We supply teaching kits to schools and colleges, and our machine vision course needs an arm that pupils can program to find blocks and sort them. We want a desktop robot arm kit with five axes and a gripper on six hobby servos, complete with its computer and webcam.

1. It picks blocks of up to 100 g off the desk. It takes flat-sided blocks up to 45 mm wide and also a thin card, without tilting them or squeezing them out.
2. The fingertips reach at least 300 mm from the shoulder joint, and the arm covers at least 160° in front of its base.
3. It stands free on the desk with its load, over its whole reach, and doesn't slide when it swings a quarter turn in 1 s.
4. The base takes at most 320 x 180 mm of desk; leads and camera may lie beside it. The kit weighs at most 1.6 kg with camera, without adapter.
5. It works in short moves through a 45-minute lesson in a dry classroom, and can hold its load at full reach for 10 s.
6. It runs from our 7.5 V, 15 A mains adapter (110 W), whose lead ends in a keyed XT30 plug. One switch cuts all power.
7. Swapped supply leads, a servo plug turned round or a shorted servo must not damage the computer.
8. Our course runs on the Raspberry Pi 3 B: board 85 x 56 mm, M2.5 holes on 58 x 49 mm, 40-pin header. The camera is a 640 x 480 USB webcam.
9. A teacher can change any servo with hand tools, without taking the whole arm apart.
10. We need 1,500 a year. The maker is a small sheet-metal shop that won't build moulds, and assembly is by hand.

**Design reasoning**

**What the load asks of the joints**

The worst case is the arm stretched out level with 100 g in the fingers. I place the joints first. Shoulder to elbow is 103 mm, elbow to wrist 88 mm, wrist to the roll horn's face 65 mm, and from there to the tips 107 mm with the gripper shut. That is 363 mm. Fully open, the cranks lie sideways and the tips draw back by 29.5 mm, so the worst reach is 333 mm against the 300 asked.

The block sits about 357 mm from the shoulder, so it alone asks 0.1 x 9.81 x 0.357 = 0.35 N m. The arm's own weight adds more than twice that. Adding up the masses along it, I estimate 1.14 N m at the shoulder, 0.64 at the elbow and 0.32 at the wrist pitch.

| Joint | Needed, level with 100 g | Servo's stall torque | A third of stall, for lasting load |
|---|---|---|---|
| Shoulder | 1.14 N m | 1.7 N m | 0.57 N m |
| Elbow | 0.64 N m | 1.7 N m | 0.57 N m |
| Wrist pitch | 0.32 N m | 0.6 N m | 0.2 N m |

Every joint can lift the load, but none of these three can hold it stretched out for minutes. I consider a second servo at the shoulder. The six motors starting together already draw 13.4 A, and computer, fan and camera about 1.3 A more, which makes 14.7 A. Another 3 A motor would overrun the 15 A adapter. I keep one servo and accept short holds.

**Keeping the arm's weight off the base servo**

The stretched arm tips the turntable with about 1.2 N m. If the turntable sat straight on the servo's shaft, output bushes roughly 10 mm apart would see about 120 N each. Instead I use a thin sealed ball bearing, 75 x 95 x 10 mm. Across its 85.6 mm ball circle the same moment is a couple of 14 N.

Two rings clamp the outer race and two 80 mm discs clamp the inner one. Four brass sleeves centre the inner race on the lower disc, and the base servo's horn has a spigot in the same disc, so race and spline share one axis. The horn has no centre screw and can slide 0.5 mm either way on its spline. The bearing carries weight and moment, and the servo gives only torque. The servo hangs from a plate on four 38 mm posts and is tightened last, where the horn has put it.

The shoulder servo lies flat in a shallow bent seat. Upright, with its long end down, its shaft would stand 20 mm higher. Flat, the shoulder axis is 94 mm above the desk.

**One bent bracket, used three times**

Without moulds, the links are folded sheet. I choose 2 mm aluminium 5052-H32, because it bends to an inside radius of one thickness; 6061-T6 tends to crack there. Flat pieces and brackets are laser-cut, bent where needed and anodised. Holes close to a bend are drilled after bending, so that they stay round.

A flanged servo with a bracket on one side only would put the arm's whole side load on one output shaft. For shoulder and elbow I take servos with two shafts and put a fork over both: the horn drives one cheek and an idler disc carries the other. The same long U makes both halves of the upper arm, web to web (2 x 51.5 = 103 mm), and the outer half of the forearm. A short U round the elbow servo makes the rest.

The wrist has two lighter flanged servos in two identical brackets, bolted together with one turned a quarter. The pitch servo has only one shaft, so a 3 x 8 x 4 mm flanged bearing carries the forearm's other cheek. The gripper hangs on the roll servo's horn alone, so that servo's output also takes the gripper's bending moment. With bushes 10 mm apart that is at most 0.32 / 0.01 = 32 N on each; their wear is still to be tested.

**Fingers that stay parallel**

Simple pivoting fingers about 80 mm long would each tilt about 16° on a 45 mm block and push it out. I hang each finger on a crank and a pair of guide links that form a parallelogram, so the pads stay parallel. Two toothed cranks mesh 1:1, and one servo turns the first.

The cranks are 29.5 mm long and swing 87°. That opens the rubber pads to 54 mm and closes them to 2 mm past shut, to take up the play on a thin card. At a third of stall torque, the least pad force is 0.5 / (2 x 0.0295) = 8.5 N. With a friction of 0.5 on two pads that holds 8.5 N, against the block's 1 N.

The cranks are 2.5 mm aluminium 6061-T6 with milled teeth. The first sits on the servo's horn and the second on a brass journal; both carry their fingers on brass journals too, which the screws clamp solid. Three sheet layers make a finger. The gripper servo can shift 0.5 mm either way, so the backlash is set with a 0.2 mm feeler.

**Base, computer and leads**

The base plate is 3 mm sheet, 255 x 180 mm, on seven nylon feet: six along its long edges, 86 mm to either side of the base's axis, and one under the leads' clip. Its rear carries the computer on an acrylic tray, behind the arm, where its weight helps when the arm reaches forward.

The expansion board stacks on the 40-pin header. It has a 12 A fuse, transistors that block swapped supply leads, and a resettable fuse for each servo. Each pulse line has 2.2 kilohm and a 3.6 V Zener, so 7.5 V on the wrong pin drives only (7.5 - 3.6) / 2200 = 1.8 mA. The switch cuts everything.

The arm's five leads run outside the brackets in spiral wrap, held by a tie on the forearm, one on the upper arm and a clip on the base. Between the ties I lay 130 mm, where I estimate that the worst pose needs 120.

**Putting it together**

Each servo is centred before its horn goes on. The base plate gets its feet, and the pedestal is built apart, with the bearing clamped and the base servo pushed in from below, and is then screwed to the base plate. Shoulder, upper arm, forearm, wrist and gripper follow, and the computer and leads come last. To change the base servo, four screws free the pedestal from the base plate, four more free the servo's flange, and the servo comes out downwards; the bearing stays clamped. The arm servos' centre screws are reached through the 8 mm holes in the cheeks.

**Against the brief**

1. 100 g and 45 mm blocks: met by the figures above, with 54 mm of opening. Thin card: to be tested, because the play in pivots and teeth can use up most of the 2 mm past shut. If it does, the 1 mm pads must become thicker.
2. Reach: met, 333 mm fully open and 363 mm shut. Sweep: met, 180° against 160°.
3. Standing free over the whole reach: to be tested. On a plate 157 mm wide with a narrower tail, the arm stretched out sideways would put the centre of mass about 18 mm outside the feet. Ballast alone to cure that would be a third of a kilogram or more and break the mass limit. The 180 mm wide plate moves the feet out to 86 mm, and its extra 0.09 kg is the ballast. With the block and without the camera, 1.57 + 0.1 - 0.08 = 1.59 kg stands on the feet. I take the stretched arm's 1.2 N m as 1.3, for screws and leads, and the centre of mass then lies 1.3 / (9.81 x 1.59) = 0.083 m out, 3 mm inside the feet's middles. Straight ahead the computer's weight leaves more. Sideways the margin is thin, so before release the loaded arm must be tried swinging out there. If it tips, I must ask the buyer for a wider base or more mass, as the width is used up and only 0.03 kg is left. Until then, for work further out than 230 mm sideways, screws through the feet's holes must fix it to a bench. A quarter turn in 1 s: to be tested; I expect the feet to skid below 0.8 s.
4. Base: met, 255 x 180 mm of the 320 x 180 mm allowed. Mass: to be weighed. The pieces add up to 1.52 kg with the camera, and I allow 0.05 kg for leads and the expansion board's small parts. That makes 1.57 kg and leaves 0.03 kg; a plate 285 mm long would weigh 0.04 kg more and break the limit.
5. Lesson duty and the 10 s hold: to be tested. The shoulder then holds 67 % of its stall torque, so the example programs for the kit's memory card must rest the arm folded. It also draws about 0.67 x 3 = 2 A through a fuse that is only sure to hold 1.5 A, so the fuse's trip time must be checked before release.
6. Supply: to be tested. A common start takes 14.7 A of the adapter's 15 A, and for a moment more than the 12 A fuse's rating, so a servo library, which isn't in the model yet, must stagger the motors. One switch for all power: met, as it gates the transistors that feed servos and computer alike; the servos have no brakes, so the arm then sags.
7. Wiring mistakes: protection is fitted, to be tested.
8. Computer and camera: met, with the 85 x 56 mm board, its holes on 58 x 49 mm, 2 x 20 pins and a 640 x 480 USB webcam.
9. Servo change: shown for the base servo only, with eight screws. For the other five, the steps must be worked out and tried with hand tools, and for the wrist and gripper servos, whose leads don't unplug at the servo, also the lead's way out of the wrap.
10. No moulds: met. Whether hand assembly keeps up with 1,500 a year is to be tested. The only shaped tool is a steel-rule die for the rubber pads.

design.py (build123d, millimetres) builds the pieces and their assembly, and ends with product, the parts list, where each made piece names the folder of its shop programs. Part 1 of 3:

FILE: design.py
"""Vision servo arm kit: five axes and a gripper on six hobby servos, with its computer and webcam."""
from math import acos, asin, cos, degrees, radians, sin, tan

from build123d import *


BASE_ANGLE, SHOULDER_ANGLE, ELBOW_ANGLE, WRIST_ANGLE, ROLL_ANGLE = 3.5, -11, 72.5, 20, 0
GRIP_ANGLE, GRIP_SHUT, GRIP_OPEN = 45, 3, 90  # the cranks, from the hand's axis

# ---- Sheet and holes
SHEET = 2  # also the inside radius of its bends
CLEAR = {2: 2.2, 2.5: 2.7, 3: 3.2, 4: 4.3}  # close clearance holes, by thread
PITCH = {2: 0.4, 2.5: 0.45, 3: 0.5, 4: 0.7}
HUB_HOLE, HUB_CIRCLE = 8, 14  # the face of a 25-tooth round servo horn
TIGHT = 0.01  # interference of plugs in their sockets
SPARE_HOLE, LEAD_IN = 3, 0.3
PILOT_H, PILOT_PLAY = 1.8, 0.03  # spigots in reamed holes

# ---- Base
FOOT_D, FOOT_H, FOOT_INSET, LOOM_FOOT = 6, 8, 4, (50.5, 50.5)  # the loom's clip sits on an inner foot
BASE_LENGTH, BASE_W, BASE_T, BASE_CORNER, BASE_OPENING = 255, 180, 3, 4, 40  # its width and weight steady the arm sideways
BASE_MID = 49  # the plate's middle, behind the turntable's axis
SLOT_FROM, SLOT_TO, SLOT_PITCH = 79, 165, 49
BASE_TOP = FOOT_H + BASE_T

# ---- Turntable
TABLE_D, RING_BORE, DISC_D = 120, 90, 80
POST_H, SPACER_H, POST_AF, SPACER_STUD, POST_THREAD = 38, 12, 6, 8, 8
BEARING_BORE, BEARING_OD, BEARING_W = 75, 95, 10  # ball bearing 6815-2RS
BEARING_INNER_LAND, BEARING_OUTER_LAND, BALL_D, BALL_COUNT = 81.6, 89.6, 5.5, 26
RING_CIRCLE = BEARING_OD + 4.2  # the four M4 shanks centre the outer race
RACE_SLEEVE_D, RACE_SPIGOT_D, RACE_SLEEVE_BORE = 7, 5.5, 4.1  # four sleeves between the discs centre the inner race
RACE_PINCH = 0.15  # they are this much shorter than the race: the discs spring on to it with over 1 kN before they seat
RACE_SLEEVE = [(RACE_SLEEVE_D - PILOT_PLAY, BEARING_W - RACE_PINCH), (RACE_SPIGOT_D - PILOT_PLAY, PILOT_H)]
DISC_CIRCLE = BEARING_BORE - RACE_SLEEVE_D
DISC_SPARE_X, DISC_SPARE_PITCH = -24, 10
PLATE_Z = BASE_TOP + POST_H
LOWER_RING_Z = PLATE_Z + SHEET + SPACER_H
BEARING_Z = LOWER_RING_Z + SHEET
UPPER_RING_Z = BEARING_Z + BEARING_W
TABLE_TOP = UPPER_RING_Z + SHEET

# ---- Standard-size servos; the output's axis is z and the long end lies at -x
SERVO_L, SERVO_W, SERVO_AXIS = 40, 20, 10
SERVO_MID = SERVO_AXIS - SERVO_L / 2
FLANGE_L, FLANGE_T, FLANGE_PITCH, FLANGE_ACROSS, GUSSET_W = 54.5, 2.5, 49, 10, 1.4
FLANGE_HOLE, WINDOW_PLAY = 4.5, 1  # a window takes cases up to 40.7 long
SERVO_DOWN, SERVO_UP, BASE_SERVO_UP = 26.5, 11.4, 10  # case below and above the flange's underside
COLLAR_D, COLLAR_H = 13, 1.5
SPLINE_D, SPLINE_ROOT, SPLINE_TEETH, SPLINE_H = 5.9, 5.4, 25, 3.5  # 25T servo spline, M3 in its end
OUTPUT_JOURNAL = 4
CASE_SCREW_INSET, CASE_SCREW_HEAD, LID_H = 2.2, 2.7, 2
LEAD_Z, GROMMET_L, POLE_PITCH = -22.5, 2, 2
TWIN_H = 40.5  # two-shaft servo, from face to face
TWIN_SCREW_X, TWIN_PILOT = -21, 1.6  # middle of the bracket screws' circle
TWIN_FRONT_SCREW = 5.5
TWIN_PLUG_Z, TWIN_PLUG_L, TWIN_PLUG_W, TWIN_PLUG_T = -11, 3, 8, 3.6
STUB_D, IDLER_D, IDLER_T, IDLER_L, IDLER_RECESS, STUB_THREAD = 4.8, 19, 2.2, 4.2, 1, 7.5
HORN_D, HORN_HUB_D, HORN_SOCKET = 20, 9, 3
HORN_T, METAL_HORN_WEB, BLACK_HORN_WEB = 2.5, 1.5, 3  # disc, and from the spline's end to the horn's face
HORN_RECESS_D, HORN_RECESS = 6.4, 1.5  # the black horn sinks its centre screw
HORN_FLOAT = 0.5  # the base horn slides this far either way on its spline
HORN_FACE = SERVO_UP + COLLAR_H + SPLINE_H + BLACK_HORN_WEB  # above the flange's underside
TWIN_HORN_FACE = TWIN_H / 2 + COLLAR_H + SPLINE_H + METAL_HORN_WEB

# ---- Shoulder seat
SEAT_SHEET, SEAT_L, SEAT_CHEEK_H, SEAT_LIP_H = 1.5, 42, 14.5, 7
SERVO_GAP = TWIN_H + 0.3  # between the cheeks of the seat and of the short U
SEAT_W = SERVO_GAP + 2 * SEAT_SHEET
SEAT_SCREWS, SEAT_SPARES, SEAT_WINDOW_PITCH = (20, 26), (30, 10), 20  # hole patterns in its floor
SEAT_RELIEF, SEAT_CHEEK_SPARE_X = 1, 16.5
SEAT_NOTCHES, SEAT_COUNTERSINK = (COLLAR_D + 0.5, HORN_HUB_D + 1), 4.2  # near and far; the far front screw lies flush, under the idler
SHOULDER_X, SHOULDER_Z = -12, TABLE_TOP + SEAT_LIP_H + SERVO_W / 2
REAR_LIP_X, REAR_LIP_W = SHOULDER_X + SERVO_L - SERVO_AXIS - 0.5, 24  # its outer face lies under the servo's tail

# ---- Arm brackets
U_WIDTH, U_GAP, U_AXIS = 25, 52.5, 51.5  # U_AXIS: from the web's outer face to the joint
U_CHEEK_SPARES, U_WEB_SPARE_PITCH = (18, 35), 35
SHORT_U_WIDTH, SHORT_U_AXIS = 21.5, 36.5
UPPER_ARM, FOREARM = 2 * U_AXIS, SHORT_U_AXIS + U_AXIS
UPPER_ARM_Y = U_GAP / 2 - TWIN_HORN_FACE  # its near cheeks lie on the horns
FORK_PLAY, FORK_TOLERANCE = 0.5, 0.3  # a fork goes on with this clearance; its screws then draw the idler out along the stub
IDLER_FACE = U_GAP - TWIN_HORN_FACE
IDLER_SHOULDER, STUB_END = IDLER_FACE - IDLER_L - FORK_PLAY, IDLER_FACE - IDLER_RECESS + FORK_TOLERANCE

# ---- Wrist
BRACKET_L, BRACKET_H, BRACKET_DEPTH = 58, 31, 25.5  # over the ears; ears to floor; back to tips
BRACKET_WAIST, BRACKET_WING, BRACKET_TONGUE, BRACKET_RELIEF = 44, 23.5, 6, 2
BRACKET_GAP = SERVO_L + WINDOW_PLAY  # between the ears
BRACKET_AXIS = 15  # from the back's outer face to the servo's middle plane
WING_HOLE, WING_HOLES = 4, (8.5, 18.5)  # below the ears
BRACKET_WINDOWS = (12, 21)  # pitch, and distance below the ears
JOIN_PITCH = (20, 12)  # the four screws between the two brackets
ROLL_Y = 2  # the roll axis, behind the forearm's middle plane
WRIST_FLANGE_Y = HORN_FACE - U_GAP / 2
JOIN_DEPTH = ROLL_Y - WRIST_FLANGE_Y
ROLL_FLANGE_Z = BRACKET_AXIS + BRACKET_H
PIVOT_W, PIVOT_FLANGE_D, PIVOT_FLANGE_T = 4, 9.5, 0.9  # flanged bearing F693ZZ, a slip fit in the reamed cheek
PIVOT_POST_D, PIVOT_POST_H = 4.2, 3  # self-clinching standoff M3 in the bracket's floor; the inner ring is screwed to it

# ---- Loom
WRAP_D, WRAP_TIP_D, TIE_W, TIE_T = 7.5, 5.5, 2.5, 1
WRAP_X, WRAP_Y = (U_WIDTH + TIE_T) / 4, (U_GAP + WRAP_D) / 2 + SHEET + 0.5  # on the far cheeks, between their spare holes and their rear edge
P_CLIP_D, P_CLIP_W, P_CLIP_T, P_CLIP_BEND, P_CLIP_HOLE, P_CLIP_SCREW, P_CLIP_END = 8, 10, 1.2, 1, 4.4, 12, 17  # on a foot's screw
P_CLIP_LEGS, P_CLIP_AXIS, P_CLIP_ANGLE = 2 * P_CLIP_T + 0.2, P_CLIP_D / 2 + P_CLIP_T, -90

# ---- Gripper; heights count from the roll horn's face
FOOT_DISC_T, LUG_W, LUG_T, LUG_H, LUG_CORNER = 2.5, 18, 3, 10.5, 3
LUG_SCREW_PITCH, LUG_SCREW_H = 10, 6.5
MODULE, TEETH, PRESSURE_ANGLE, BACKLASH, ROOT_FILLET, SECTOR_TEETH = 1.25, 22, 20, 0.2, 0.55, 8
GEAR_X, GEAR_H = MODULE * TEETH / 2, 26
ROOT_R, TIP_R = GEAR_X - 1.25 * MODULE, GEAR_X + MODULE
CRANK_L, CRANK_W, CRANK_T = 29.5, 10, 2.5
LINK_X, LINK_H, LINK_W, LINK_EYE = 5, 45, 4, 7
PALM_TOP, PALM_TOP_W, PALM_WAIST_W, PALM_WING_H, PALM_WING_RIM = 50, 16, 36, 21, 4
COLLAR_HOLE = COLLAR_D + 1  # leaves the servo free to be shifted into mesh
PALM_HOLE, PALM_HOLE_H, PALM_CORNER, COUNTERSINK = 7, 14, 2, 6.3  # countersink for ISO 7046 M3
GRIP_POST_D, GRIP_POST_H = 5.5, 10
GRIP_FLANGE_Y = SHEET / 2 + GRIP_POST_H + FLANGE_T
CRANK_Y = HORN_FACE - GRIP_FLANGE_Y  # the cranks' backs, in front of the palm's middle plane
FINGER_LAYERS, FINGER_L, FINGER_BOSS, FINGER_KNEE = 3, 51, 11, 23
FINGER_BACK, FINGER_FRONT, FINGER_PAD, PAD_L = -5.3, -10.8, -15.3, 9.5  # across, from the crank's pin
TIP_SCREW = (-10.4, 45.5)
FINGER_HALF = FINGER_LAYERS * SHEET / 2
RUBBER_L, RUBBER_W, RUBBER_T, RUBBER_CORNER = 8, 2 * FINGER_HALF, 1, 0.5  # each finger's rubber tip is a flat facing
PIN_HOLE, END_PLAY = 3.1, 0.2  # reamed pivots on M3 screws; lock nuts set the links' end play
SPACER_D, JOURNAL_D, CRANK_PIN_D, JOURNAL_PLAY = 6, 5, 4.5, 0.05  # the cranks run on brass journals that their screws clamp solid
LINK_SPACER_H = FINGER_HALF - SHEET / 2
CRANK_SPACER_H = CRANK_Y - FINGER_HALF
BUSH_H, SLEEVE_CHAMFER = CRANK_Y - SHEET / 2, 0.2
LINK_SPACER = [(SPACER_D, LINK_SPACER_H)]
CRANK_SPACER = [(SPACER_D, CRANK_SPACER_H), (CRANK_PIN_D - JOURNAL_PLAY, CRANK_T + END_PLAY)]
CRANK_BUSH = [(SPACER_D + 1, BUSH_H), (JOURNAL_D - JOURNAL_PLAY, CRANK_T + END_PLAY)]

# ---- Computer and expansion board, from the corner by the power socket (Raspberry Pi 3 B and HAT)
PI_AT = (155, -42.5)
PI_L, PI_W, PI_T, PI_CORNER, PI_INSET, PI_HOLE_PITCH = 85, 56, 1.4, 3, 3.5, (58, 49)
PI_HOLES = [(PI_INSET + i * PI_HOLE_PITCH[0], PI_INSET + j * PI_HOLE_PITCH[1]) for i in (0, 1) for j in (0, 1)]
PIN_PITCH, PIN_SIDE, PIN_DRILL, BAR_H, PIN_H = 2.54, 0.64, 1, 2.5, 8.5
GPIO_AT, GPIO_ROWS = (32.5, 52.5), 20
USB_X, USB_YS, USB_MOUTH_Z, USB_GRIP_L = 87, (29, 47), (3.8, 12), 26
USB_W, USB_T = 12, 4.5  # the shell of a USB-A plug
TRAY_T, TRAY_LIFT, CARD_NOTCH, TRAY_POST_PITCH = 3, 5, (12, 18), 20
TRAY_POSTS = [(-PI_AT[1] + i * SLOT_PITCH / 2, (PI_W + j * TRAY_POST_PITCH) / 2) for i in (-1, 1) for j in (-1, 1)]
TRAY_STUD, TRAY_THREAD = 5, 3.8
PI_LIFT, HAT_LIFT, HAT_L, HAT_T = 3, 11, 65, 1.6
FAN_AT, FAN_S, FAN_T, FAN_PITCH, FAN_DUCT, FAN_HUB, FAN_BLADES, FAN_VENT, FAN_HOLE = (20.5, 33), 30, 7, 24, 28, 16, 7, 25, 3.2
SERVO_PORTS = [(44, 23.5 + 3.6 * k) for k in range(6)]
FAN_PORT, TERMINAL_AT, TERMINAL_PITCH, TERMINAL_DRILL, TERMINAL_WIRE_Z = (11, 12.5), (13, 4.8), 5, 1.3, 3.5
SWITCH_AT, SWITCH_PINS, SWITCH_LEGS = (27, 3.4), (2, 0.8), (8.2, 1.5)  # slide switch: pitch and drill
PLUG_H, PLUG_T, CORE_D = 14, 2.5, 1.3
JACK_AT, JACK_W, JACK_T, JACK_L, JACK_PITCH = (268, -25), 10.2, 5.2, 16, 5  # XT30 inlet for the adapter's lead
SUPPLY_VOLTS, SUPPLY_AMPS = 7.5, 15
# Joint, servo, copy, stall torque in N m, speed without load in deg/s, stall current in A, and what its port's fuse holds
SERVOS = [("base", "Base servo", 1, 1.5, 375, 2.6, 1.1), ("shoulder", "Arm servo", 1, 1.7, 375, 3, 1.5), ("elbow", "Arm servo", 2, 1.7, 375, 3, 1.5),
          ("wrist pitch", "Wrist servo", 1, 0.6, 240, 1.1, 0.75), ("wrist roll", "Wrist servo", 2, 0.6, 240, 1.1, 0.75), ("grip", "Gripper servo", 1, 1.5, 375, 2.6, 2)]

# ---- Webcam; it looks along its own -x
CAMERA_AT, CAMERA_YAW, CAMERA_TILT = (4.5, -124), 8, 23
CLIP_W, CLIP_H, CLIP_T, CLIP_HINGE, CLIP_KNUCKLE, CLIP_TRIM_W, CLIP_TRIM_L = 42, 15.5, 4, 56, 4, 24, 37
HEAD_W, HEAD_H, HEAD_DEPTH, HEAD_CORNER, HEAD_AT = 59, 33, 20, 6, (24, 44)
SKIN, FACE_RIM, FACE_NOTCH, LENS_D, LENS_L, LENS_BORE = 0.6, 1.5, 25, 21, 7, 13
BALL_AT, SWIVEL_D, NECK_D = (25, 17), 13, 5
LAMP_AT, LAMP_SIZE, TRIM_BEAD, HINGE_PIN_D = (6 - HEAD_W / 2, 0.5), (2.5, 6.5, 0.6), 1.2, 4

UP = (Align.CENTER, Align.CENTER, Align.MIN)
DOWN = (Align.CENTER, Align.CENTER, Align.MAX)
FROM_FOOT = (Align.CENTER, Align.MIN)


def polar(radius, angle):
    return radius * cos(radians(angle)), radius * sin(radians(angle))


def circle_of(diameter, count=4, start=0):
    return [polar(diameter / 2, start + 360 * k / count) for k in range(count)]


def grid(dx, dy, x=0, y=0):
    return [(x + i * dx / 2, y + j * dy / 2) for i in (-1, 1) for j in (-1, 1)]


def row(count, x=0, y=0, pitch=PIN_PITCH):
    return [(x + (k - (count - 1) / 2) * pitch, y) for k in range(count)]


def holes(diameter, points):
    """Round holes in the sketch that is being drawn."""
    with Locations(*points):
        Circle(diameter / 2, mode=Mode.SUBTRACT)


FLANGE_HOLES = grid(FLANGE_PITCH, FLANGE_ACROSS, SERVO_MID)
FOOT_ACROSS = BASE_W - 2 * FOOT_INSET
FOOT_HOLES = [LOOM_FOOT] + grid(BASE_LENGTH - 2 * FOOT_INSET, FOOT_ACROSS, BASE_MID) + grid(0, FOOT_ACROSS, BASE_MID)[:2]
CASE_SCREWS = grid(SERVO_L - 2 * CASE_SCREW_INSET, SERVO_W - 2 * CASE_SCREW_INSET, SERVO_MID)
TWIN_SCREWS = [(TWIN_SCREW_X + x, y) for x, y in circle_of(HUB_CIRCLE)[1:]]
GRIP_POSTS = grid(FLANGE_PITCH, FLANGE_ACROSS, GEAR_X + SERVO_MID, GEAR_H)
GPIO_PINS = [p for s in (-1, 1) for p in row(GPIO_ROWS, 0, s * PIN_PITCH / 2)]
FINGER_LINK = (LINK_X - GEAR_X, LINK_H - GEAR_H)  # with crank and link a parallelogram


# ======== Base and turntable
def make_base_plate():
    with BuildPart() as plate:
        with BuildSketch():
            with Locations((BASE_MID, 0)):
                RectangleRounded(BASE_LENGTH, BASE_W, BASE_CORNER)
            holes(BASE_OPENING, [(0, 0)])
            holes(CLEAR[3], FOOT_HOLES)
            holes(CLEAR[4], circle_of(RING_CIRCLE))
            with Locations(*[((SLOT_FROM + SLOT_TO) / 2, s * SLOT_PITCH / 2) for s in (-1, 1)]):
                SlotCenterToCenter(SLOT_TO - SLOT_FROM, CLEAR[3], mode=Mode.SUBTRACT)
        extrude(amount=BASE_T)
    return plate.part


def make_servo_plate():
    with BuildPart() as plate:
        with BuildSketch():
            Circle(TABLE_D / 2)
            holes(CLEAR[4], circle_of(RING_CIRCLE) + FLANGE_HOLES)
            with Locations((SERVO_MID, 0)):  # window for the case and its gussets
                RectangleRounded(SERVO_L + WINDOW_PLAY, SERVO_W + WINDOW_PLAY, 1, mode=Mode.SUBTRACT)
                SlotOverall(FLANGE_L, GUSSET_W + 0.8, mode=Mode.SUBTRACT)
        extrude(amount=SHEET)
    return plate.part


def make_clamp_ring():
    with BuildPart() as ring:
        with BuildSketch():
            Circle(TABLE_D / 2)
            holes(RING_BORE, [(0, 0)])
            holes(CLEAR[4], circle_of(RING_CIRCLE))
        extrude(amount=SHEET)
    return ring.part


def make_turntable_disc():
    """Above the bearing, under the seat."""
    with BuildPart() as disc:
        with BuildSketch():
            Circle(DISC_D / 2)
            holes(HUB_HOLE, [(0, 0)])
            holes(CLEAR[2], circle_of(HUB_CIRCLE, start=45) + grid(*SEAT_SCREWS))
            holes(CLEAR[4], circle_of(DISC_CIRCLE) + [(DISC_SPARE_X, 0), (DISC_SPARE_X, DISC_SPARE_PITCH)])
        extrude(amount=SHEET)
    return disc.part


def make_drive_disc():
    """Below the bearing, on the horn. Its reamed holes take the spigots of horn and sleeves, so that spline and race share one axis"""
    with BuildPart() as disc:
        with BuildSketch():
            Circle(DISC_D / 2)
            holes(HUB_HOLE, [(0, 0)])
            holes(CLEAR[2], circle_of(HUB_CIRCLE, start=45))
            holes(RACE_SPIGOT_D, circle_of(DISC_CIRCLE))
        extrude(amount=SHEET)
    return disc.part


def turned_sleeve(steps, bore=PIN_HOLE, edge=SLEEVE_CHAMFER):
    """Brass turned to (diameter, length) steps from z = 0 up, and drilled through."""
    with BuildPart() as sleeve:
        z = 0
        for diameter, length in steps:
            with Locations((0, 0, z)):
                Cylinder(diameter / 2, length, align=UP)
            z += length
        chamfer(sleeve.edges().filter_by(GeomType.CIRCLE).group_by(Axis.Z)[-1], edge)
        with Locations((0, 0, z)):
            Hole(bore / 2)
    return sleeve.part


def make_race_sleeve():
    return turned_sleeve(RACE_SLEEVE, RACE_SLEEVE_BORE, LEAD_IN)


# ======== Bent brackets; each lies on its web, with its flanges up
def channel(gap, height, sheet):
    """The section of a U, bent to an inside radius of one thickness."""
    with BuildSketch() as section:
        Rectangle(gap + 2 * sheet, height, align=FROM_FOOT)
        fillet(section.vertices().group_by(Axis.Y)[0], 2 * sheet)
        with Locations((0, sheet)):
            RectangleRounded(gap, 2 * height, sheet, align=FROM_FOOT, mode=Mode.SUBTRACT)
    return section.sketch


def u_bracket(gap, width, centre, screw_holes, cheek_spares=(), web_spares=()):
    with BuildPart() as bracket:
        extrude(Plane.YZ * channel(gap, centre + width, SHEET), amount=width, both=True)
        with BuildSketch(Plane.XZ):  # the cheeks
            Rectangle(width, centre, align=FROM_FOOT)
            with Locations((0, centre)):
                Circle(width / 2)
            holes(HUB_HOLE, [(0, centre)])
            holes(CLEAR[2], [(x, centre + z) for x, z in circle_of(HUB_CIRCLE, screw_holes)])
            if cheek_spares:
                holes(SPARE_HOLE, [(0, centre - down) for down in cheek_spares])
        extrude(amount=gap, both=True, mode=Mode.INTERSECT)
        with BuildSketch():  # the web's holes
            Circle(HUB_HOLE / 2)
            with Locations(*circle_of(HUB_CIRCLE)):
                Circle(CLEAR[2.5] / 2)
            if web_spares:
                with Locations(*[(0, y) for y in web_spares]):
                    Circle(SPARE_HOLE / 2)
        extrude(amount=SHEET, mode=Mode.SUBTRACT)
    return bracket.part


def make_long_u():
    with BuildPart() as bracket:
        add(u_bracket(U_GAP, U_WIDTH, U_AXIS, 8, U_CHEEK_SPARES, (-U_WEB_SPARE_PITCH / 2, U_WEB_SPARE_PITCH / 2)))
        seats = bracket.edges().filter_by(GeomType.CIRCLE).filter_by(lambda e: abs(e.radius - HUB_HOLE / 2) < 0.01 and e.arc_center.Z > U_AXIS - 1).group_by(Axis.Y)
        chamfer(seats[0] + seats[-1], LEAD_IN)
    return bracket.part


def make_short_u():
    return u_bracket(SERVO_GAP, SHORT_U_WIDTH, SHORT_U_AXIS + TWIN_SCREW_X, 4)


SEAT_AXIS_H = SHOULDER_Z - TABLE_TOP
SEAT_CHEEK_HOLES = [(x, SEAT_AXIS_H - HUB_CIRCLE / 2) for x in (SHOULDER_X - TWIN_FRONT_SCREW, SHOULDER_X - TWIN_SCREW_X, SEAT_CHEEK_SPARE_X)]
SEAT_WINDOWS, SEAT_SPARE_HOLES = row(3, pitch=SEAT_WINDOW_PITCH / 2), grid(*SEAT_SPARES)[:2]


def make_shoulder_seat():
    zone = 2 * SEAT_SHEET
    with BuildPart() as seat:
        extrude(Plane.YZ * channel(SERVO_GAP, SEAT_CHEEK_H, SEAT_SHEET), amount=SEAT_L / 2, both=True)
        for notch, way in zip(SEAT_NOTCHES, (1, -1)):
            with BuildSketch(Plane.XZ):  # room for the servo's collar or the idler's hub, and the screw holes
                with Locations((SHOULDER_X, SEAT_AXIS_H)):
                    Circle(notch / 2)
                with Locations(*SEAT_CHEEK_HOLES):
                    Circle(CLEAR[2] / 2)
            extrude(amount=way * SEAT_W, mode=Mode.SUBTRACT)
        with Locations(Location((SEAT_CHEEK_HOLES[0][0], SEAT_W / 2, SEAT_CHEEK_HOLES[0][1]), (-90, 0, 0))):
            CounterSinkHole(CLEAR[2] / 2, SEAT_COUNTERSINK / 2, SEAT_SHEET, 90)
        with Locations(*[(s * (SEAT_L / 2 - SEAT_RELIEF), 0, 0) for s in (-1, 1)]):  # corner reliefs
            Box(2 * zone, SEAT_W, zone + SEAT_RELIEF / 2, align=UP, mode=Mode.SUBTRACT)
        with Locations((REAR_LIP_X - zone - SEAT_RELIEF, 0, 0)):  # and those of the rear lip
            Box(SEAT_L, REAR_LIP_W + 2 * SEAT_SHEET, SEAT_SHEET, align=(Align.MIN, Align.CENTER, Align.MIN), mode=Mode.SUBTRACT)
        for outside, width, side in ((SEAT_L / 2, SEAT_W - 2 * (zone + SEAT_RELIEF), Keep.BOTTOM), (REAR_LIP_X, REAR_LIP_W, Keep.TOP)):
            with BuildSketch(Plane.XZ):  # the servo lies on these two lips
                add(channel(2 * outside - zone, SEAT_LIP_H, SEAT_SHEET))
                split(bisect_by=Plane.YZ, keep=side)
            extrude(amount=width / 2, both=True)
        with BuildSketch():
            with Locations(*SEAT_WINDOWS):
                Circle(HUB_HOLE / 2)
            with Locations(*circle_of(HUB_CIRCLE, start=45), *grid(*SEAT_SCREWS), *SEAT_SPARE_HOLES, *grid(0, SEAT_SCREWS[1])[:2]):
                Circle(CLEAR[2] / 2)
        extrude(amount=SEAT_SHEET, mode=Mode.SUBTRACT)
    return seat.part


WING_HOLE_POINTS = [(s * FLANGE_PITCH / 2, -down) for s in (-1, 1) for down in WING_HOLES]
WINDOW_POINTS = row(2, 0, -BRACKET_WINDOWS[1], BRACKET_WINDOWS[0])
PIVOT_POINT = (-SERVO_MID, BRACKET_AXIS)


def make_wrist_bracket():
    """Holds a flanged servo: the ears' outer faces lie at y = 0, the floor under the servo at -y."""
    zone, ear_w = 2 * SHEET, (BRACKET_L - BRACKET_GAP) / 2
    with BuildPart() as bracket:
        section = Plane.YZ * Pos(-BRACKET_H / 2, 0) * channel(BRACKET_H - zone, BRACKET_DEPTH, SHEET)
        extrude(section, amount=BRACKET_L / 2, both=True)
        with BuildSketch() as cuts:  # the gap between the ears, and the waist
            with Locations((0, 0)):
                RectangleRounded(BRACKET_GAP, 2 * (zone + BRACKET_RELIEF), BRACKET_RELIEF / 2 - 0.1)
            with Locations(*[(s * (BRACKET_WAIST + BRACKET_L) / 2, -BRACKET_WING - BRACKET_H / 2) for s in (-1, 1)]):
                RectangleRounded(BRACKET_L, BRACKET_H, 1)
        extrude(amount=BRACKET_DEPTH, mode=Mode.SUBTRACT)
        fillet(bracket.edges().filter_by(Axis.Y).group_by(Axis.Z)[-1], ear_w / 2 - 1)
        corners = bracket.edges().filter_by(Axis.Z).filter_by(lambda e: abs(abs(e.center().X) - BRACKET_L / 2) < 0.01 and e.center().Y < -zone)
        fillet(corners, 2)
        with BuildSketch():  # the tongue
            with Locations((0, BRACKET_TONGUE)):
                RectangleRounded(BRACKET_GAP - 2 * BRACKET_RELIEF, BRACKET_WING, 2, align=(Align.CENTER, Align.MAX))
        extrude(amount=SHEET)
        with BuildSketch():  # holes in the back
            with Locations(*grid(*JOIN_PITCH, 0, -JOIN_DEPTH)):
                Circle(CLEAR[3] / 2)
            with Locations(*WING_HOLE_POINTS):
                Circle(WING_HOLE / 2)
            with Locations((0, -JOIN_DEPTH), *WINDOW_POINTS):
                Circle(HUB_HOLE / 2)
        extrude(amount=SHEET, mode=Mode.SUBTRACT)
        with BuildSketch(Plane.XZ):  # in the ears
            with Locations(*grid(FLANGE_PITCH, FLANGE_ACROSS, 0, BRACKET_AXIS)):
                Circle(CLEAR[4] / 2)
        extrude(amount=SHEET, mode=Mode.SUBTRACT)
        with BuildSketch(Plane.XZ.offset(BRACKET_H)):  # in the floor: the joining screws, and the pivot's standoff
            with Locations(*grid(*JOIN_PITCH, 0, BRACKET_AXIS)):
                Circle(CLEAR[3] / 2)
            with Locations(PIVOT_POINT):
                Circle(PIVOT_POST_D / 2)
        extrude(amount=-SHEET, mode=Mode.SUBTRACT)
    return bracket.part


# ======== Gripper
def make_gripper_foot():
    with BuildPart() as foot:
        Cylinder(HORN_D / 2, FOOT_DISC_T, align=UP)
        with BuildSketch(Plane.XZ.offset(SHEET / 2)) as lug:
            Rectangle(LUG_W, LUG_H, align=FROM_FOOT)
            fillet(lug.vertices().group_by(Axis.Y)[-1], LUG_CORNER)
            holes(CLEAR[3], row(2, 0, LUG_SCREW_H, LUG_SCREW_PITCH))
        extrude(amount=LUG_T)
        with Locations(*circle_of(HUB_CIRCLE, 2, 90)):
            Cylinder(CLEAR[2] / 2, FOOT_DISC_T, align=UP, mode=Mode.SUBTRACT)
        Cylinder(HORN_RECESS_D / 2, HORN_RECESS, align=UP, mode=Mode.SUBTRACT)  # over the horn screw's head
    return foot.part


def make_palm_plate():
    """Its front is on top; y runs along the hand."""
    low, high = GEAR_H - PALM_WING_H / 2, GEAR_H + PALM_WING_H / 2
    left, right = GRIP_POSTS[0][0] - PALM_WING_RIM, GRIP_POSTS[-1][0] + PALM_WING_RIM
    side = lambda s, end: [(s * LUG_W / 2, FOOT_DISC_T), (s * LUG_W / 2, LUG_SCREW_H - 1), (s * PALM_WAIST_W / 2, low), (end, low),
                           (end, high), (s * PALM_WAIST_W / 2, high), (s * PALM_TOP_W / 2, PALM_TOP)]
    with BuildPart() as palm:
        with BuildSketch() as outline:
            Polygon(*side(1, right), *side(-1, left)[::-1], align=None)
            fillet(outline.vertices().filter_by(lambda v: v.Y > FOOT_DISC_T + 1), PALM_CORNER)
            holes(PALM_HOLE, [(0, PALM_HOLE_H)])
            holes(COLLAR_HOLE, [(GEAR_X, GEAR_H)])
            holes(CLEAR[3], row(2, 0, LUG_SCREW_H, LUG_SCREW_PITCH))
            holes(PIN_HOLE, row(2, 0, LINK_H, 2 * LINK_X))
        extrude(amount=SHEET)
        with Locations(*[(x, y, SHEET) for x, y in GRIP_POSTS]):
            CounterSinkHole(CLEAR[3] / 2, COUNTERSINK / 2, counter_sink_angle=90)
        with Locations(Location((-GEAR_X, GEAR_H, 0), (180, 0, 0))):  # the idle crank's screw comes from behind
            CounterSinkHole(CLEAR[3] / 2, COUNTERSINK / 2, counter_sink_angle=90)
    return palm.part


def tooth_half_angle(radius):
    """Half the angle that an involute tooth takes up at this radius."""
    involute = lambda a: tan(a) - a
    base = GEAR_X * cos(radians(PRESSURE_ANGLE))
    thinned = 90 / TEETH - degrees(BACKLASH / 4 / GEAR_X)
    return thinned + degrees(involute(radians(PRESSURE_ANGLE)) - involute(acos(min(base / radius, 1))))


def tooth_angles(side):
    """The drive crank (side 1) has a tooth where the idle crank (side -1) has a gap."""
    return sorted(90 + side * (90 + (k - 1 + (side < 0) / 2) * 360 / TEETH) for k in range(SECTOR_TEETH))


def toothed_crank(side, bore):
    """Its front is on top, and its arm lies along y."""
    base = GEAR_X * cos(radians(PRESSURE_ANGLE))
    with BuildPart() as crank:
        with BuildSketch() as outline:
            Circle(ROOT_R)
            for angle in tooth_angles(side):
                flank = lambda s: [polar(r, angle + s * tooth_half_angle(r)) for r in (ROOT_R - 1, base, GEAR_X + MODULE / 5, TIP_R)]
                with BuildLine():
                    for points in (flank(-1), flank(1)):
                        Line(*points[:2])
                        ThreePointArc(*points[1:])
                    ThreePointArc(flank(-1)[-1], polar(TIP_R, angle), flank(1)[-1])
                    Line(flank(-1)[0], flank(1)[0])
                make_face()
            roots = outline.vertices().filter_by(lambda v: abs(Vector(v).length - ROOT_R) < 0.01 and v.Y < ROOT_R * 0.6 and side * v.X < ROOT_R / 2)
            fillet(roots, ROOT_FILLET)
            with Locations((0, CRANK_L / 2)):
                SlotCenterToCenter(CRANK_L, CRANK_W, rotation=90)
            fillet(outline.vertices().filter_by(lambda v: abs(abs(v.X) - CRANK_W / 2) < 0.01 and 0 < v.Y < ROOT_R), 1.5)
            holes(bore, [(0, 0)])
            holes(CLEAR[2], circle_of(HUB_CIRCLE, 2, 90))
            holes(CRANK_PIN_D, [(0, CRANK_L)])
        extrude(amount=CRANK_T)
    return crank.part


def make_drive_crank():
    return toothed_crank(1, HUB_HOLE)


def make_idle_crank():
    return toothed_crank(-1, JOURNAL_D)


def make_guide_link():
    with BuildPart() as link:
        with BuildSketch() as outline:
            Rectangle(LINK_W, CRANK_L, align=FROM_FOOT)
            with Locations((0, 0), (0, CRANK_L)):
                Circle(LINK_EYE / 2)
            fillet(outline.vertices().filter_by(lambda v: abs(abs(v.X) - LINK_W / 2) < 0.01), 2)
            holes(PIN_HOLE, [(0, 0), (0, CRANK_L)])
        extrude(amount=SHEET)
    return link.part


def make_finger_plate():
    """One of a finger's layers; the crank's pin is at the origin and the pad faces -x."""
    pad_step = FINGER_FRONT - FINGER_PAD
    across = Vector(FINGER_LINK[1], -FINGER_LINK[0]).normalized() * CRANK_W / 2
    with BuildPart() as finger:
        with BuildSketch() as outline:
            with BuildLine():
                Polyline((FINGER_PAD, FINGER_L), (FINGER_PAD, FINGER_L - PAD_L), (FINGER_FRONT, FINGER_L - PAD_L - pad_step + 1),
                         (FINGER_FRONT, FINGER_LINK[1]), Vector(FINGER_LINK) - across, -across)
                ThreePointArc(-across, (across.Y, -across.X), across)
                Polyline(across, (FINGER_BACK, FINGER_KNEE), (FINGER_BACK, FINGER_L - PAD_L))
                TangentArc((FINGER_BACK, FINGER_L - PAD_L), (FINGER_PAD, FINGER_L), tangent=(0, 1))
            make_face()
            with Locations(FINGER_LINK):
                Circle(FINGER_BOSS / 2)
            fillet(outline.vertices().filter_by(lambda v: v.X < FINGER_FRONT + 0.01 and v.Y > FINGER_KNEE), 1)
            holes(PIN_HOLE, [(0, 0), FINGER_LINK, TIP_SCREW])
        extrude(amount=SHEET)
    return finger.part


def make_finger_pad():
    with BuildPart() as pad:
        with BuildSketch():
            RectangleRounded(RUBBER_W, RUBBER_L, RUBBER_CORNER)
        extrude(amount=RUBBER_T)
    return pad.part


def make_link_spacer():
    return turned_sleeve(LINK_SPACER)


def make_crank_spacer():
    return turned_sleeve(CRANK_SPACER)


def make_crank_bush():
    return turned_sleeve(CRANK_BUSH)


# ======== Computer tray and expansion board
def board_outline(length):
    with BuildSketch() as outline:
        RectangleRounded(length, PI_W, PI_CORNER, align=(Align.MIN, Align.MIN))
        holes(CLEAR[2.5], PI_HOLES)
    return outline.sketch


def make_computer_tray():
    with BuildPart() as tray:
        with BuildSketch():
            add(board_outline(PI_L))
            holes(CLEAR[3], TRAY_POSTS)
            with Locations((0, PI_W / 2)):  # a finger reaches the memory card here
                RectangleRounded(2 * CARD_NOTCH[0], CARD_NOTCH[1], 2, mode=Mode.SUBTRACT)
        extrude(amount=TRAY_T)
    return tray.part


def make_expansion_board():
    with BuildPart() as board:
        with BuildSketch():
            add(board_outline(HAT_L))
            holes(FAN_VENT, [FAN_AT])
            holes(CLEAR[2.5], grid(FAN_PITCH, FAN_PITCH, *FAN_AT))
            holes(PIN_DRILL, [(GPIO_AT[0] + x, GPIO_AT[1] + y) for x, y in GPIO_PINS])
            holes(PIN_DRILL, [p for port in SERVO_PORTS for p in row(3, *port)] + row(2, *FAN_PORT))
            holes(TERMINAL_DRILL, row(2, *TERMINAL_AT, TERMINAL_PITCH))
            for count, (pitch, drill) in ((3, SWITCH_PINS), (2, SWITCH_LEGS)):
                holes(drill, row(count, *SWITCH_AT, pitch))
        extrude(amount=HAT_T)
    return board.part


# ======== Bought: fasteners
PAN_HEAD = {2: (4, 1.6), 2.5: (5, 2.1), 3: (5.6, 2.4), 4: (7, 2.6)}  # ISO 7045; M4 to JIS B 1111
TAPPING_HEAD, SUNK_TAPPING_HEAD, TAPPING_L, TAPPING_PITCH = (3.8, 1.66), (3.8, 1.1), 6, 0.9
NUT = {2: (4, 1.6), 2.5: (5, 2), 3: (5.5, 2.4), 4: (7, 3.2)}  # ISO 4032
SUNK_HEAD_D, SUNK_HEAD_H = 5.5, 1.65  # ISO 7046 M3
THIN_NUT_H, LOCK_NUT_H = 1.5, 4  # M3
WASHER = {3: (3.2, 7, 0.5), 4: (4.3, 9, 0.8)}  # ISO 7089


def make_screw(d, length, tapping=False):
    head, height = TAPPING_HEAD if tapping else PAN_HEAD[d]
    tip, point = (0.1 * d, 0.8 * d) if tapping else (0.38 * d, 0.12 * d)
    with BuildPart() as screw:
        with BuildSketch(Plane.XZ):
            with BuildLine():
                Polyline((0.3 * head, height), (0, height), (0, -length), (tip, -length), (d / 2, point - length), (d / 2, 0), (head / 2, 0), (head / 2, 0.4 * height))
                TangentArc((head / 2, 0.4 * height), (0.3 * head, height), tangent=(-0.1, 1))
            make_face()
        revolve(axis=Axis.Z)
        with BuildSketch(Plane.XY.offset(height)):
            Rectangle(0.58 * head, 0.14 * head)
            Rectangle(0.14 * head, 0.58 * head)
        extrude(amount=-0.65 * height, mode=Mode.SUBTRACT)
    return screw.part


def make_countersunk_screw(length):
    """ISO 7046 M3; its length includes the head."""
    with BuildPart() as screw:
        with BuildSketch(Plane.XZ):
            Polygon((0, 0), (0, -length), (1.15, -length), (1.5, 0.35 - length), (1.5, -SUNK_HEAD_H), (SUNK_HEAD_D / 2, (SUNK_HEAD_D - COUNTERSINK) / 2),
                    (SUNK_HEAD_D / 2, 0), align=None)
        revolve(axis=Axis.Z)
        with BuildSketch():
            Rectangle(3, 0.7)
            Rectangle(0.7, 3)
        extrude(amount=-1, mode=Mode.SUBTRACT)
    return screw.part


def make_sunk_tapping_screw():
    head, height = SUNK_TAPPING_HEAD
    with BuildPart() as screw:
        with BuildSketch(Plane.XZ):
            Polygon((0, 0), (0, -TAPPING_L), (0.2, -TAPPING_L), (1, 1.6 - TAPPING_L), (1, -height), (head / 2, (head - SEAT_COUNTERSINK) / 2), (head / 2, 0), align=None)
        revolve(axis=Axis.Z)
        with BuildSketch():
            Rectangle(2, 0.5)
            Rectangle(0.5, 2)
        extrude(amount=-0.7, mode=Mode.SUBTRACT)
    return screw.part


def hexagon(across_flats, height):
    """A hexagon bar with turned ends."""
    with BuildPart() as bar:
        Cylinder(0.58 * across_flats, height, align=UP)
        chamfer(bar.edges().filter_by(GeomType.CIRCLE), 0.07 * across_flats)
        with BuildSketch():
            RegularPolygon(across_flats / 2, 6, major_radius=False)
        extrude(amount=height, mode=Mode.INTERSECT)
    return bar.part


def make_nut(d, height=None, locking=False):
    with BuildPart() as nut:
        add(hexagon(NUT[d][0], height or NUT[d][1]))
        if locking:
            Cylinder(0.47 * NUT[d][0], LOCK_NUT_H, align=UP)
            fillet(nut.edges().group_by(Axis.Z)[-1], 0.5)
        Cylinder(d / 2, 2 * d, align=UP, mode=Mode.SUBTRACT)
    return nut.part


def make_sleeve(bore, outside, height):
    with BuildPart() as sleeve:
        Cylinder(outside / 2, height, align=UP)
        Cylinder(bore / 2, height, align=UP, mode=Mode.SUBTRACT)
    return sleeve.part


def make_standoff(d, across_flats, height, depth, stud=0):
    """Tapped from the top; from below too, or with a stud there."""
    with BuildPart() as standoff:
        add(hexagon(across_flats, height))
        with Locations((0, 0, height)):
            Cylinder(d / 2, depth, align=DOWN, mode=Mode.SUBTRACT)
        if stud:
            Cylinder(d / 2, stud, align=DOWN)
            chamfer(standoff.edges().group_by(Axis.Z)[0], 0.12 * d)
        else:
            Cylinder(d / 2, depth, align=UP, mode=Mode.SUBTRACT)
    return standoff.part


def make_tray_post():
    with BuildPart() as post:
        add(hexagon(NUT[3][0], TRAY_LIFT))
        Cylinder(1.5, TRAY_LIFT + TRAY_STUD, align=UP)
        Cylinder(1.5, TRAY_THREAD, align=UP, mode=Mode.SUBTRACT)
    return post.part


def make_cable_tie():
    """Through a far cheek's spare hole, round its rear edge and the wrap on it; y = 0 is the fork's middle."""
    inside, outside, top = U_GAP / 2, U_GAP / 2 + SHEET, WRAP_Y + WRAP_D / 2
    with BuildPart() as tie:
        with BuildSketch():
            with BuildSketch(mode=Mode.PRIVATE) as held:
                Polygon((TIE_T / 2, inside), (U_WIDTH / 2, inside), (U_WIDTH / 2, outside), (WRAP_X + 0.45 * WRAP_D, top), (WRAP_X - 0.45 * WRAP_D, top),
                        (TIE_T / 2, outside), align=None)
                fillet(held.vertices().group_by(Axis.Y)[-1], WRAP_D / 2)
            offset(held.sketch, TIE_T)
            add(held.sketch, mode=Mode.SUBTRACT)
        extrude(amount=TIE_W / 2, both=True)
        with Locations((WRAP_X, top + TIE_T / 2, 0)):
            Box(4.5, 3, 4.5, align=(Align.CENTER, Align.MIN, Align.CENTER))
    return tie.part


def make_loom_clip():
    """Nylon P-clip; the loom runs through it along y."""
    loop, bend, upper = (P_CLIP_D + P_CLIP_T) / 2, P_CLIP_BEND + P_CLIP_T / 2, P_CLIP_LEGS - P_CLIP_T / 2  # to the middle of the band
    fall = degrees(asin((P_CLIP_AXIS - upper - bend) / (loop + bend)))
    knee = polar(loop + bend, fall)[0]
    with BuildPart() as clip:
        with BuildLine(Plane.XZ) as path:
            Line((P_CLIP_END, P_CLIP_T / 2), (0, P_CLIP_T / 2))
            CenterArc((0, P_CLIP_AXIS), loop, -90, -270 - fall)
            CenterArc((knee, upper + bend), bend, 180 - fall, 90 + fall)
            Line((knee, upper), (P_CLIP_END, upper))
        with BuildSketch(Plane(origin=(P_CLIP_END, 0, P_CLIP_T / 2), x_dir=(0, 1, 0), z_dir=(-1, 0, 0))):
            Rectangle(P_CLIP_W, P_CLIP_T)
        sweep(path=path.line)
        with Locations((P_CLIP_SCREW, 0, P_CLIP_LEGS)):
            Hole(P_CLIP_HOLE / 2)
        fillet(clip.edges().filter_by(Axis.Z).group_by(Axis.X)[-1], 0.4 * P_CLIP_W)
    return clip.part


# ======== Bought: bearings
BALL_CIRCLE = (BEARING_INNER_LAND + BEARING_OUTER_LAND) / 2
SEAL_T, SEAL_RECESS = 1, 0.4


def bearing_ring(inside, outside):
    with BuildPart() as ring:
        with BuildSketch(Plane.XZ) as section:
            with Locations(((inside + outside) / 4, BEARING_W / 2)):
                Rectangle((outside - inside) / 2, BEARING_W)
            chamfer(section.vertices(), 0.3)
            holes(BALL_D + 0.06, [(BALL_CIRCLE / 2, BEARING_W / 2)])
        revolve(axis=Axis.Z)
    return ring.part


def make_bearing_outer_ring():
    return bearing_ring(BEARING_OUTER_LAND, BEARING_OD)


def make_bearing_inner_ring():
    return bearing_ring(BEARING_BORE, BEARING_INNER_LAND)


def make_bearing_balls():
    with BuildPart() as balls:
        with Locations((0, 0, BEARING_W / 2)):
            Cylinder(BALL_CIRCLE / 2 + 1, 1)  # the cage
            Cylinder(BALL_CIRCLE / 2 - 1, 1, mode=Mode.SUBTRACT)
            with PolarLocations(BALL_CIRCLE / 2, BALL_COUNT):
                Sphere(BALL_D / 2)
    return balls.part


def make_bearing_seal():
    return make_sleeve(BEARING_INNER_LAND + 0.1, BEARING_OUTER_LAND, SEAL_T)


def make_pivot_outer_ring():
    with BuildPart() as ring:
        Cylinder(HUB_HOLE / 2, PIVOT_W, align=DOWN)
        Cylinder(PIVOT_FLANGE_D / 2, PIVOT_FLANGE_T, align=DOWN)
        Cylinder(2.3, PIVOT_W, align=DOWN, mode=Mode.SUBTRACT)
        with Locations((0, 0, 0), (0, 0, -PIVOT_W)):  # the shields lie below the rings' faces
            Cylinder(3.4, 0.5, mode=Mode.SUBTRACT)
    return ring.part


def make_pivot_inner_ring():
    with BuildPart() as ring:
        Cylinder(2.27, PIVOT_W, align=DOWN)
        Cylinder(1.5, PIVOT_W, align=DOWN, mode=Mode.SUBTRACT)
    return ring.part


# ======== Bought: servos and their horns
def spline_section(play=0):
    with BuildSketch() as section:
        Polygon(*[polar((SPLINE_ROOT if k % 2 else SPLINE_D) / 2 + play, 180 * k / SPLINE_TEETH) for k in range(2 * SPLINE_TEETH)], align=None)
    return section.sketch

def servo_body(bottom, top, seams, corner, crown, head_room):
    """Lid, middle and gear cover, with the collar round the output and four case screws below."""
    with BuildPart() as body:
        with Locations((SERVO_MID, 0, bottom)):
            Box(SERVO_L, SERVO_W, top - bottom, align=UP)
        fillet(body.edges().filter_by(Axis.Z), corner)
        chamfer(body.edges().group_by(Axis.Z)[0], 0.4)
        chamfer(body.edges().group_by(Axis.Z)[-1], crown)
        for z in seams:
            with BuildSketch(Plane.XY.offset(z)):
                with Locations((SERVO_MID, 0)):
                    Rectangle(SERVO_L + 1, SERVO_W + 1)
                    RectangleRounded(SERVO_L - 0.5, SERVO_W - 0.5, 1, mode=Mode.SUBTRACT)
            extrude(amount=0.25, mode=Mode.SUBTRACT)
        with Locations((0, 0, top)):
            Cylinder(COLLAR_D / 2, COLLAR_H, align=UP)
        with Locations((0, 0, top + COLLAR_H)):
            Cylinder(SPLINE_D / 2 + 0.05, OUTPUT_JOURNAL, align=DOWN, mode=Mode.SUBTRACT)
        with Locations(*[(x, y, bottom + LID_H) for x, y in CASE_SCREWS]):
            Cylinder(head_room / 2, LID_H, align=DOWN, mode=Mode.SUBTRACT)
            Cylinder(CASE_SCREW_HEAD / 2, LID_H - 0.4, align=DOWN)
        with BuildSketch(Plane.XY.offset(bottom)):
            with Locations(*CASE_SCREWS):
                Rectangle(1.8, 0.4)
                Rectangle(0.4, 1.8)
        extrude(amount=1, mode=Mode.SUBTRACT)
    return body.part


def make_flanged_servo(up):
    far_end = SERVO_AXIS - SERVO_L
    with BuildPart() as case:
        add(servo_body(-SERVO_DOWN, up, (-4, LID_H - SERVO_DOWN), 1.5, 1.2, 5.2))  # the lid's corners are cut away round its screws
        with BuildSketch(Plane.XZ):  # the gear cover falls away over the motor
            Polygon((far_end, up - 3), (far_end + 2, up - 3), (far_end + 4.5, up), (far_end, up), align=None)
        extrude(amount=SERVO_W, both=True, mode=Mode.SUBTRACT)
        with Locations((-COLLAR_D / 2 - 2, 0, up)):
            Cylinder(5, 0.8, align=UP)  # over the middle gears' pin
        with Locations((far_end + 10, 0, up)):
            Box(7, SERVO_W - 4, 0.4, mode=Mode.SUBTRACT)  # the label's recess
        with BuildSketch():
            with Locations((SERVO_MID, 0)):
                RectangleRounded(FLANGE_L, SERVO_W - 1, 2)
            holes(FLANGE_HOLE, FLANGE_HOLES)
        extrude(amount=FLANGE_T)
        with BuildSketch(Plane.XZ):  # gussets
            for s in (-1, 1):
                root, tip = SERVO_MID + s * (SERVO_L / 2 - 1), SERVO_MID + s * (FLANGE_L / 2 - 1)
                Polygon(*[(root, FLANGE_T), (tip, FLANGE_T), (root, FLANGE_T + 2.5)][::s], align=None)
        extrude(amount=GUSSET_W / 2, both=True)
        with BuildSketch(Plane.YZ.offset(SERVO_AXIS)):  # the lead's grommet
            with Locations((0, LEAD_Z)):
                RectangleRounded(6.5, 3.5, 1)
        extrude(amount=GROMMET_L)
    return case.part


def make_twin_servo():
    """The two-shaft servo; z = 0 is its middle."""
    half = TWIN_H / 2
    with BuildPart() as case:
        add(servo_body(-half, half, (half - 11, 6 - half), 0.6, 0.4, 3.2))
        with Locations((0, 0, -half)):  # the idler's shoulder and stub
            Cylinder(HORN_HUB_D / 2, IDLER_SHOULDER - half, align=DOWN)
            Cylinder(STUB_D / 2, STUB_END - half, align=DOWN)
        chamfer(case.edges().group_by(Axis.Z)[0], LEAD_IN)
        with Locations((0, 0, -STUB_END)):
            Cylinder(1.5, STUB_THREAD, align=UP, mode=Mode.SUBTRACT)
        with Locations(*[(x, y, z) for x, y in (*TWIN_SCREWS, (TWIN_FRONT_SCREW, HUB_CIRCLE / 2)) for z in (-half, half)]):
            Cylinder(TWIN_PILOT / 2, 11, mode=Mode.SUBTRACT)
        with Locations(*[(x, y, half) for x, y in CASE_SCREWS]):  # the case screws' holes show in the gear cover's top
            Hole(TWIN_PILOT / 2, LID_H)
        with Locations(*[(SERVO_MID, s * SERVO_W / 2, -2.5) for s in (-1, 1)]):
            Box(30, 0.4, 16, mode=Mode.SUBTRACT)  # the labels' recesses
        with Locations((SERVO_AXIS, 0, TWIN_PLUG_Z)):
            Box(2 * TWIN_PLUG_L, TWIN_PLUG_W, TWIN_PLUG_T, mode=Mode.SUBTRACT)  # the lead's socket
    return case.part


def make_twin_plug():
    """JST PH, three poles; its origin lies in the servo's end face."""
    with BuildPart() as plug:
        Box(2 * TWIN_PLUG_L, TWIN_PLUG_W + TIGHT, TWIN_PLUG_T + TIGHT)
        with Locations((TWIN_PLUG_L - 0.4, 0, 0)):
            Box(0.8, 9, 4.2)
        with Locations(*[(TWIN_PLUG_L / 2, k * POLE_PITCH, TWIN_PLUG_T / 2) for k in (-1, 0, 1)]):
            Box(1.2, 1, 1, mode=Mode.SUBTRACT)
    return plug.part


def make_servo_output():
    """z = 0 is the end of the spline."""
    with BuildPart() as output:
        Cylinder(SPLINE_D / 2 + 0.1, SPLINE_H, align=DOWN)
        chamfer(output.edges().group_by(Axis.Z)[-1], LEAD_IN + 0.1)
        extrude(spline_section(), amount=-SPLINE_H, mode=Mode.INTERSECT)
        with Locations((0, 0, -SPLINE_H)):
            Cylinder(SPLINE_D / 2, OUTPUT_JOURNAL - 0.05, align=DOWN)
        Cylinder(1.5, 6, align=DOWN, mode=Mode.SUBTRACT)
    return output.part


def make_horn(web, recess=0, floating=False):
    """z = 0 is its face; the spline ends under its web. A floating horn has a deeper socket, and a spigot on its face."""
    mouth = web + HORN_SOCKET
    with BuildPart() as horn:
        Cylinder(HORN_D / 2, HORN_T, align=DOWN)
        Cylinder(HORN_HUB_D / 2, mouth, align=DOWN)
        chamfer(horn.edges().filter_by(GeomType.CIRCLE).sort_by(SortBy.RADIUS)[-2:], FORK_PLAY)
        if floating:
            Cylinder((HUB_HOLE - PILOT_PLAY) / 2, PILOT_H, align=UP)
            chamfer(horn.edges().group_by(Axis.Z)[-1], LEAD_IN)
        extrude(Pos(0, 0, -mouth) * spline_section(0.01), amount=HORN_SOCKET + HORN_FLOAT * floating, mode=Mode.SUBTRACT)
        with Locations(Location((0, 0, -mouth), (180, 0, 0))):
            CounterSinkHole(CLEAR[3] / 2, SPLINE_ROOT / 2 + LEAD_IN, counter_sink_angle=90)
        with Locations(*circle_of(HUB_CIRCLE)):
            Hole(1)  # M2
        if recess:
            Cylinder(HORN_RECESS_D / 2, recess, align=DOWN, mode=Mode.SUBTRACT)
    return horn.part


def make_idler_disc():
    with BuildPart() as disc:
        Cylinder(IDLER_D / 2, IDLER_T, align=DOWN)
        chamfer(disc.edges().filter_by(GeomType.CIRCLE), FORK_PLAY)
        Cylinder(HORN_HUB_D / 2, IDLER_L, align=DOWN)
        CounterBoreHole(STUB_D / 2 + 0.04, HORN_RECESS_D / 2, IDLER_RECESS)
        with Locations(*circle_of(HUB_CIRCLE)):
            Hole(1)
    return disc.part


# ======== Bought: computer, fan and connectors
def blocks(*boxes):
    """Blocks (x, y, length, width, height) that stand on z = 0."""
    with BuildPart() as parts:
        for x, y, length, width, height in boxes:
            with Locations((x, y)):
                Box(length, width, height, align=UP)
    return parts.part


def pins(points, low, high, mode=Mode.ADD):
    """Square contact pins, or their holes, in the part that is being built."""
    side = PIN_SIDE - TIGHT * (mode == Mode.SUBTRACT)
    with Locations(*[(x, y, low) for x, y in points]):
        Box(side, side, high - low, align=UP, mode=mode)


def make_computer_board():
    with BuildPart() as board:
        extrude(board_outline(PI_L), amount=-PI_T)
    return board.part


def make_computer_ports():
    """Four USB sockets, network, HDMI and micro USB."""
    with BuildPart() as ports:
        add(blocks(*[(USB_X - 8.5, y, 17, 14.5, 15.6) for y in USB_YS], (USB_X - 10.5, 10.25, 21, 16, 13.5), (32, 4.5, 15, 12, 6.2), (10.6, 2, 7.6, 5.6, 2.8)))
        with Locations(*[(USB_X, y, z) for y in USB_YS for z in USB_MOUTH_Z]):
            Box(18, USB_W, USB_T, mode=Mode.SUBTRACT)
        with Locations((USB_X, 10.25, 6.5)):
            Box(26, 11.8, 8.4, mode=Mode.SUBTRACT)
        with Locations((32, -1.5, 3.4)):
            Box(14, 14, 4.4, mode=Mode.SUBTRACT)
        with Locations((10.6, -0.8, 1.5)):
            Box(6.9, 7, 1.8, mode=Mode.SUBTRACT)
    return ports.part


def make_computer_chips():
    """Processor, hub, audio socket and the 40-pin header."""
    with BuildPart() as chips:
        add(blocks((27, 31.5, 14, 14, 1.2), (57, 35, 9, 9, 1), (53.5, 6, 7, 12, 6), (*GPIO_AT, GPIO_ROWS * PIN_PITCH, 2 * PIN_PITCH, BAR_H)))
        pins([(GPIO_AT[0] + x, GPIO_AT[1] + y) for x, y in GPIO_PINS], BAR_H, PIN_H)
        with Locations(Location((53.5, 0, 3), (90, 0, 0))):
            Cylinder(2.9, 2.5, align=UP)
            Cylinder(1.75, 16, mode=Mode.SUBTRACT)
    return chips.part


def make_computer_ribbon_sockets():
    return blocks((3.5, PI_W / 2, 3.5, 22, 5.5), (45, 11.5, 3.5, 22, 5.5))


def make_computer_card():
    """The memory card in its holder, under the board."""
    return blocks((8, PI_W / 2, 12, 12, 1.4), (0, PI_W / 2, 5, 11, 0.8))


def make_stacking_socket():
    with BuildPart() as socket:
        Box(GPIO_ROWS * PIN_PITCH, 2 * PIN_PITCH, HAT_LIFT - BAR_H, align=DOWN)
        pins(GPIO_PINS, BAR_H - HAT_LIFT, PIN_H - HAT_LIFT + 0.5, Mode.SUBTRACT)
    return socket.part


def make_stacking_pins():
    with BuildPart() as tails:
        pins(GPIO_PINS, 0, HAT_T + 1.4)
    return tails.part


def make_pin_header(count):
    with BuildPart() as header:
        Box(count * PIN_PITCH, PLUG_T, BAR_H, align=UP)
        pins(row(count), -3, PIN_H)
    return header.part


def make_plug(count):
    """A crimp housing of 2.54 pitch; its mouth is z = 0."""
    with BuildPart() as plug:
        Box(count * PIN_PITCH + 0.2, PLUG_T, PLUG_H, align=UP)
        chamfer(plug.edges().filter_by(Axis.Z).group_by(Axis.Y)[-1], 0.5)  # the bevelled side
        pins(row(count), 0, PIN_H - BAR_H + 0.5, Mode.SUBTRACT)
        with Locations(*[(x, -PLUG_T / 2, PLUG_H / 2) for x, _ in row(count)]):
            Box(1.5, 1, 3.5, mode=Mode.SUBTRACT)  # the contacts' latch windows
    return plug.part


def make_terminal_block():
    """The wires enter from -y."""
    poles = row(2, pitch=TERMINAL_PITCH)
    with BuildPart() as block:
        with BuildSketch(Plane.YZ):
            Polygon((-4, 0), (3.6, 0), (3.6, 7), (2.6, 10), (-2.6, 10), (-4, 6.5), align=None)
        extrude(amount=TERMINAL_PITCH, both=True)
        with Locations(*[(x, -4, TERMINAL_WIRE_Z) for x, _ in poles]):
            Box(3.2, 6, 3.6, mode=Mode.SUBTRACT)
        with Locations(*[(x, 0, 10) for x, _ in poles]):
            Cylinder(1.8, 2, mode=Mode.SUBTRACT)
            Box(3.4, 0.6, 3.4, mode=Mode.SUBTRACT)
        with Locations(*poles):
            Cylinder(0.5, 3.8, align=DOWN)
    return block.part


def make_fan_frame():
    """Its struts and motor plate are on top."""
    with BuildPart() as frame:
        with BuildSketch():
            RectangleRounded(FAN_S, FAN_S, 2.5)
            holes(FAN_DUCT, [(0, 0)])
            holes(FAN_HOLE, grid(FAN_PITCH, FAN_PITCH))
        extrude(amount=FAN_T)
        with BuildSketch(Plane.XY.offset(FAN_T)):
            Circle(FAN_HUB / 2)
            with PolarLocations(FAN_DUCT / 2 - 3, 3, -90):
                Rectangle(7.5, 2)
        extrude(amount=-1)
        with Locations((0, 0, FAN_T)):
            Cylinder(1.5, FAN_T - 2, align=DOWN)  # the bearing tube
    return frame.part


def make_fan_rotor():
    with BuildPart() as rotor:
        with Locations((0, 0, 0.6)):
            Cylinder(FAN_HUB / 2, FAN_T - 2, align=UP)
        with PolarLocations(FAN_DUCT / 2 - 4, FAN_BLADES):
            with Locations(Location((0, 0, FAN_T / 2 - 0.4), (35, 0, 0))):
                Box(6.4, 6, 0.6)
        with Locations((0, 0, 1.9)):
            Cylinder(1.55, FAN_T, align=UP, mode=Mode.SUBTRACT)
    return rotor.part


def make_fan_label():
    with BuildPart() as label:
        Cylinder(FAN_HUB / 2 - 0.5, 0.2, align=UP)
    return label.part


def make_usb_plug():
    """USB-A; it points to -x from the front of its grip."""
    with BuildPart() as plug:
        with Locations((2, 0, 0)):
            Box(USB_GRIP_L - 8, 15.5, 7.5, align=(Align.MIN, Align.CENTER, Align.CENTER))
        fillet(plug.edges().filter_by(Axis.X), 2)
        with Locations((-3.5, 0, 0)):
            Box(11, USB_W + TIGHT, USB_T + TIGHT)
        with Locations(Location((USB_GRIP_L, 0, 0), (0, -90, 0))):
            Cone(2.3, 3.2, 6, align=UP)
    return plug.part


def make_power_jack():
    """XT30 with pins; its shroud's one round side is the key. The leads enter at z = 0."""
    with BuildPart() as jack:
        with BuildSketch() as section:
            Rectangle(JACK_T, JACK_W)
            fillet(section.vertices().group_by(Axis.Y)[0], 0.4 * JACK_T)
        extrude(amount=JACK_L)
        with BuildSketch(Plane.XY.offset(JACK_L)):
            offset(section.sketch, -0.6)
            holes(2, [(0, s * JACK_PITCH / 2) for s in (-1, 1)])
        extrude(amount=-0.4 * JACK_L, mode=Mode.SUBTRACT)
    return jack.part
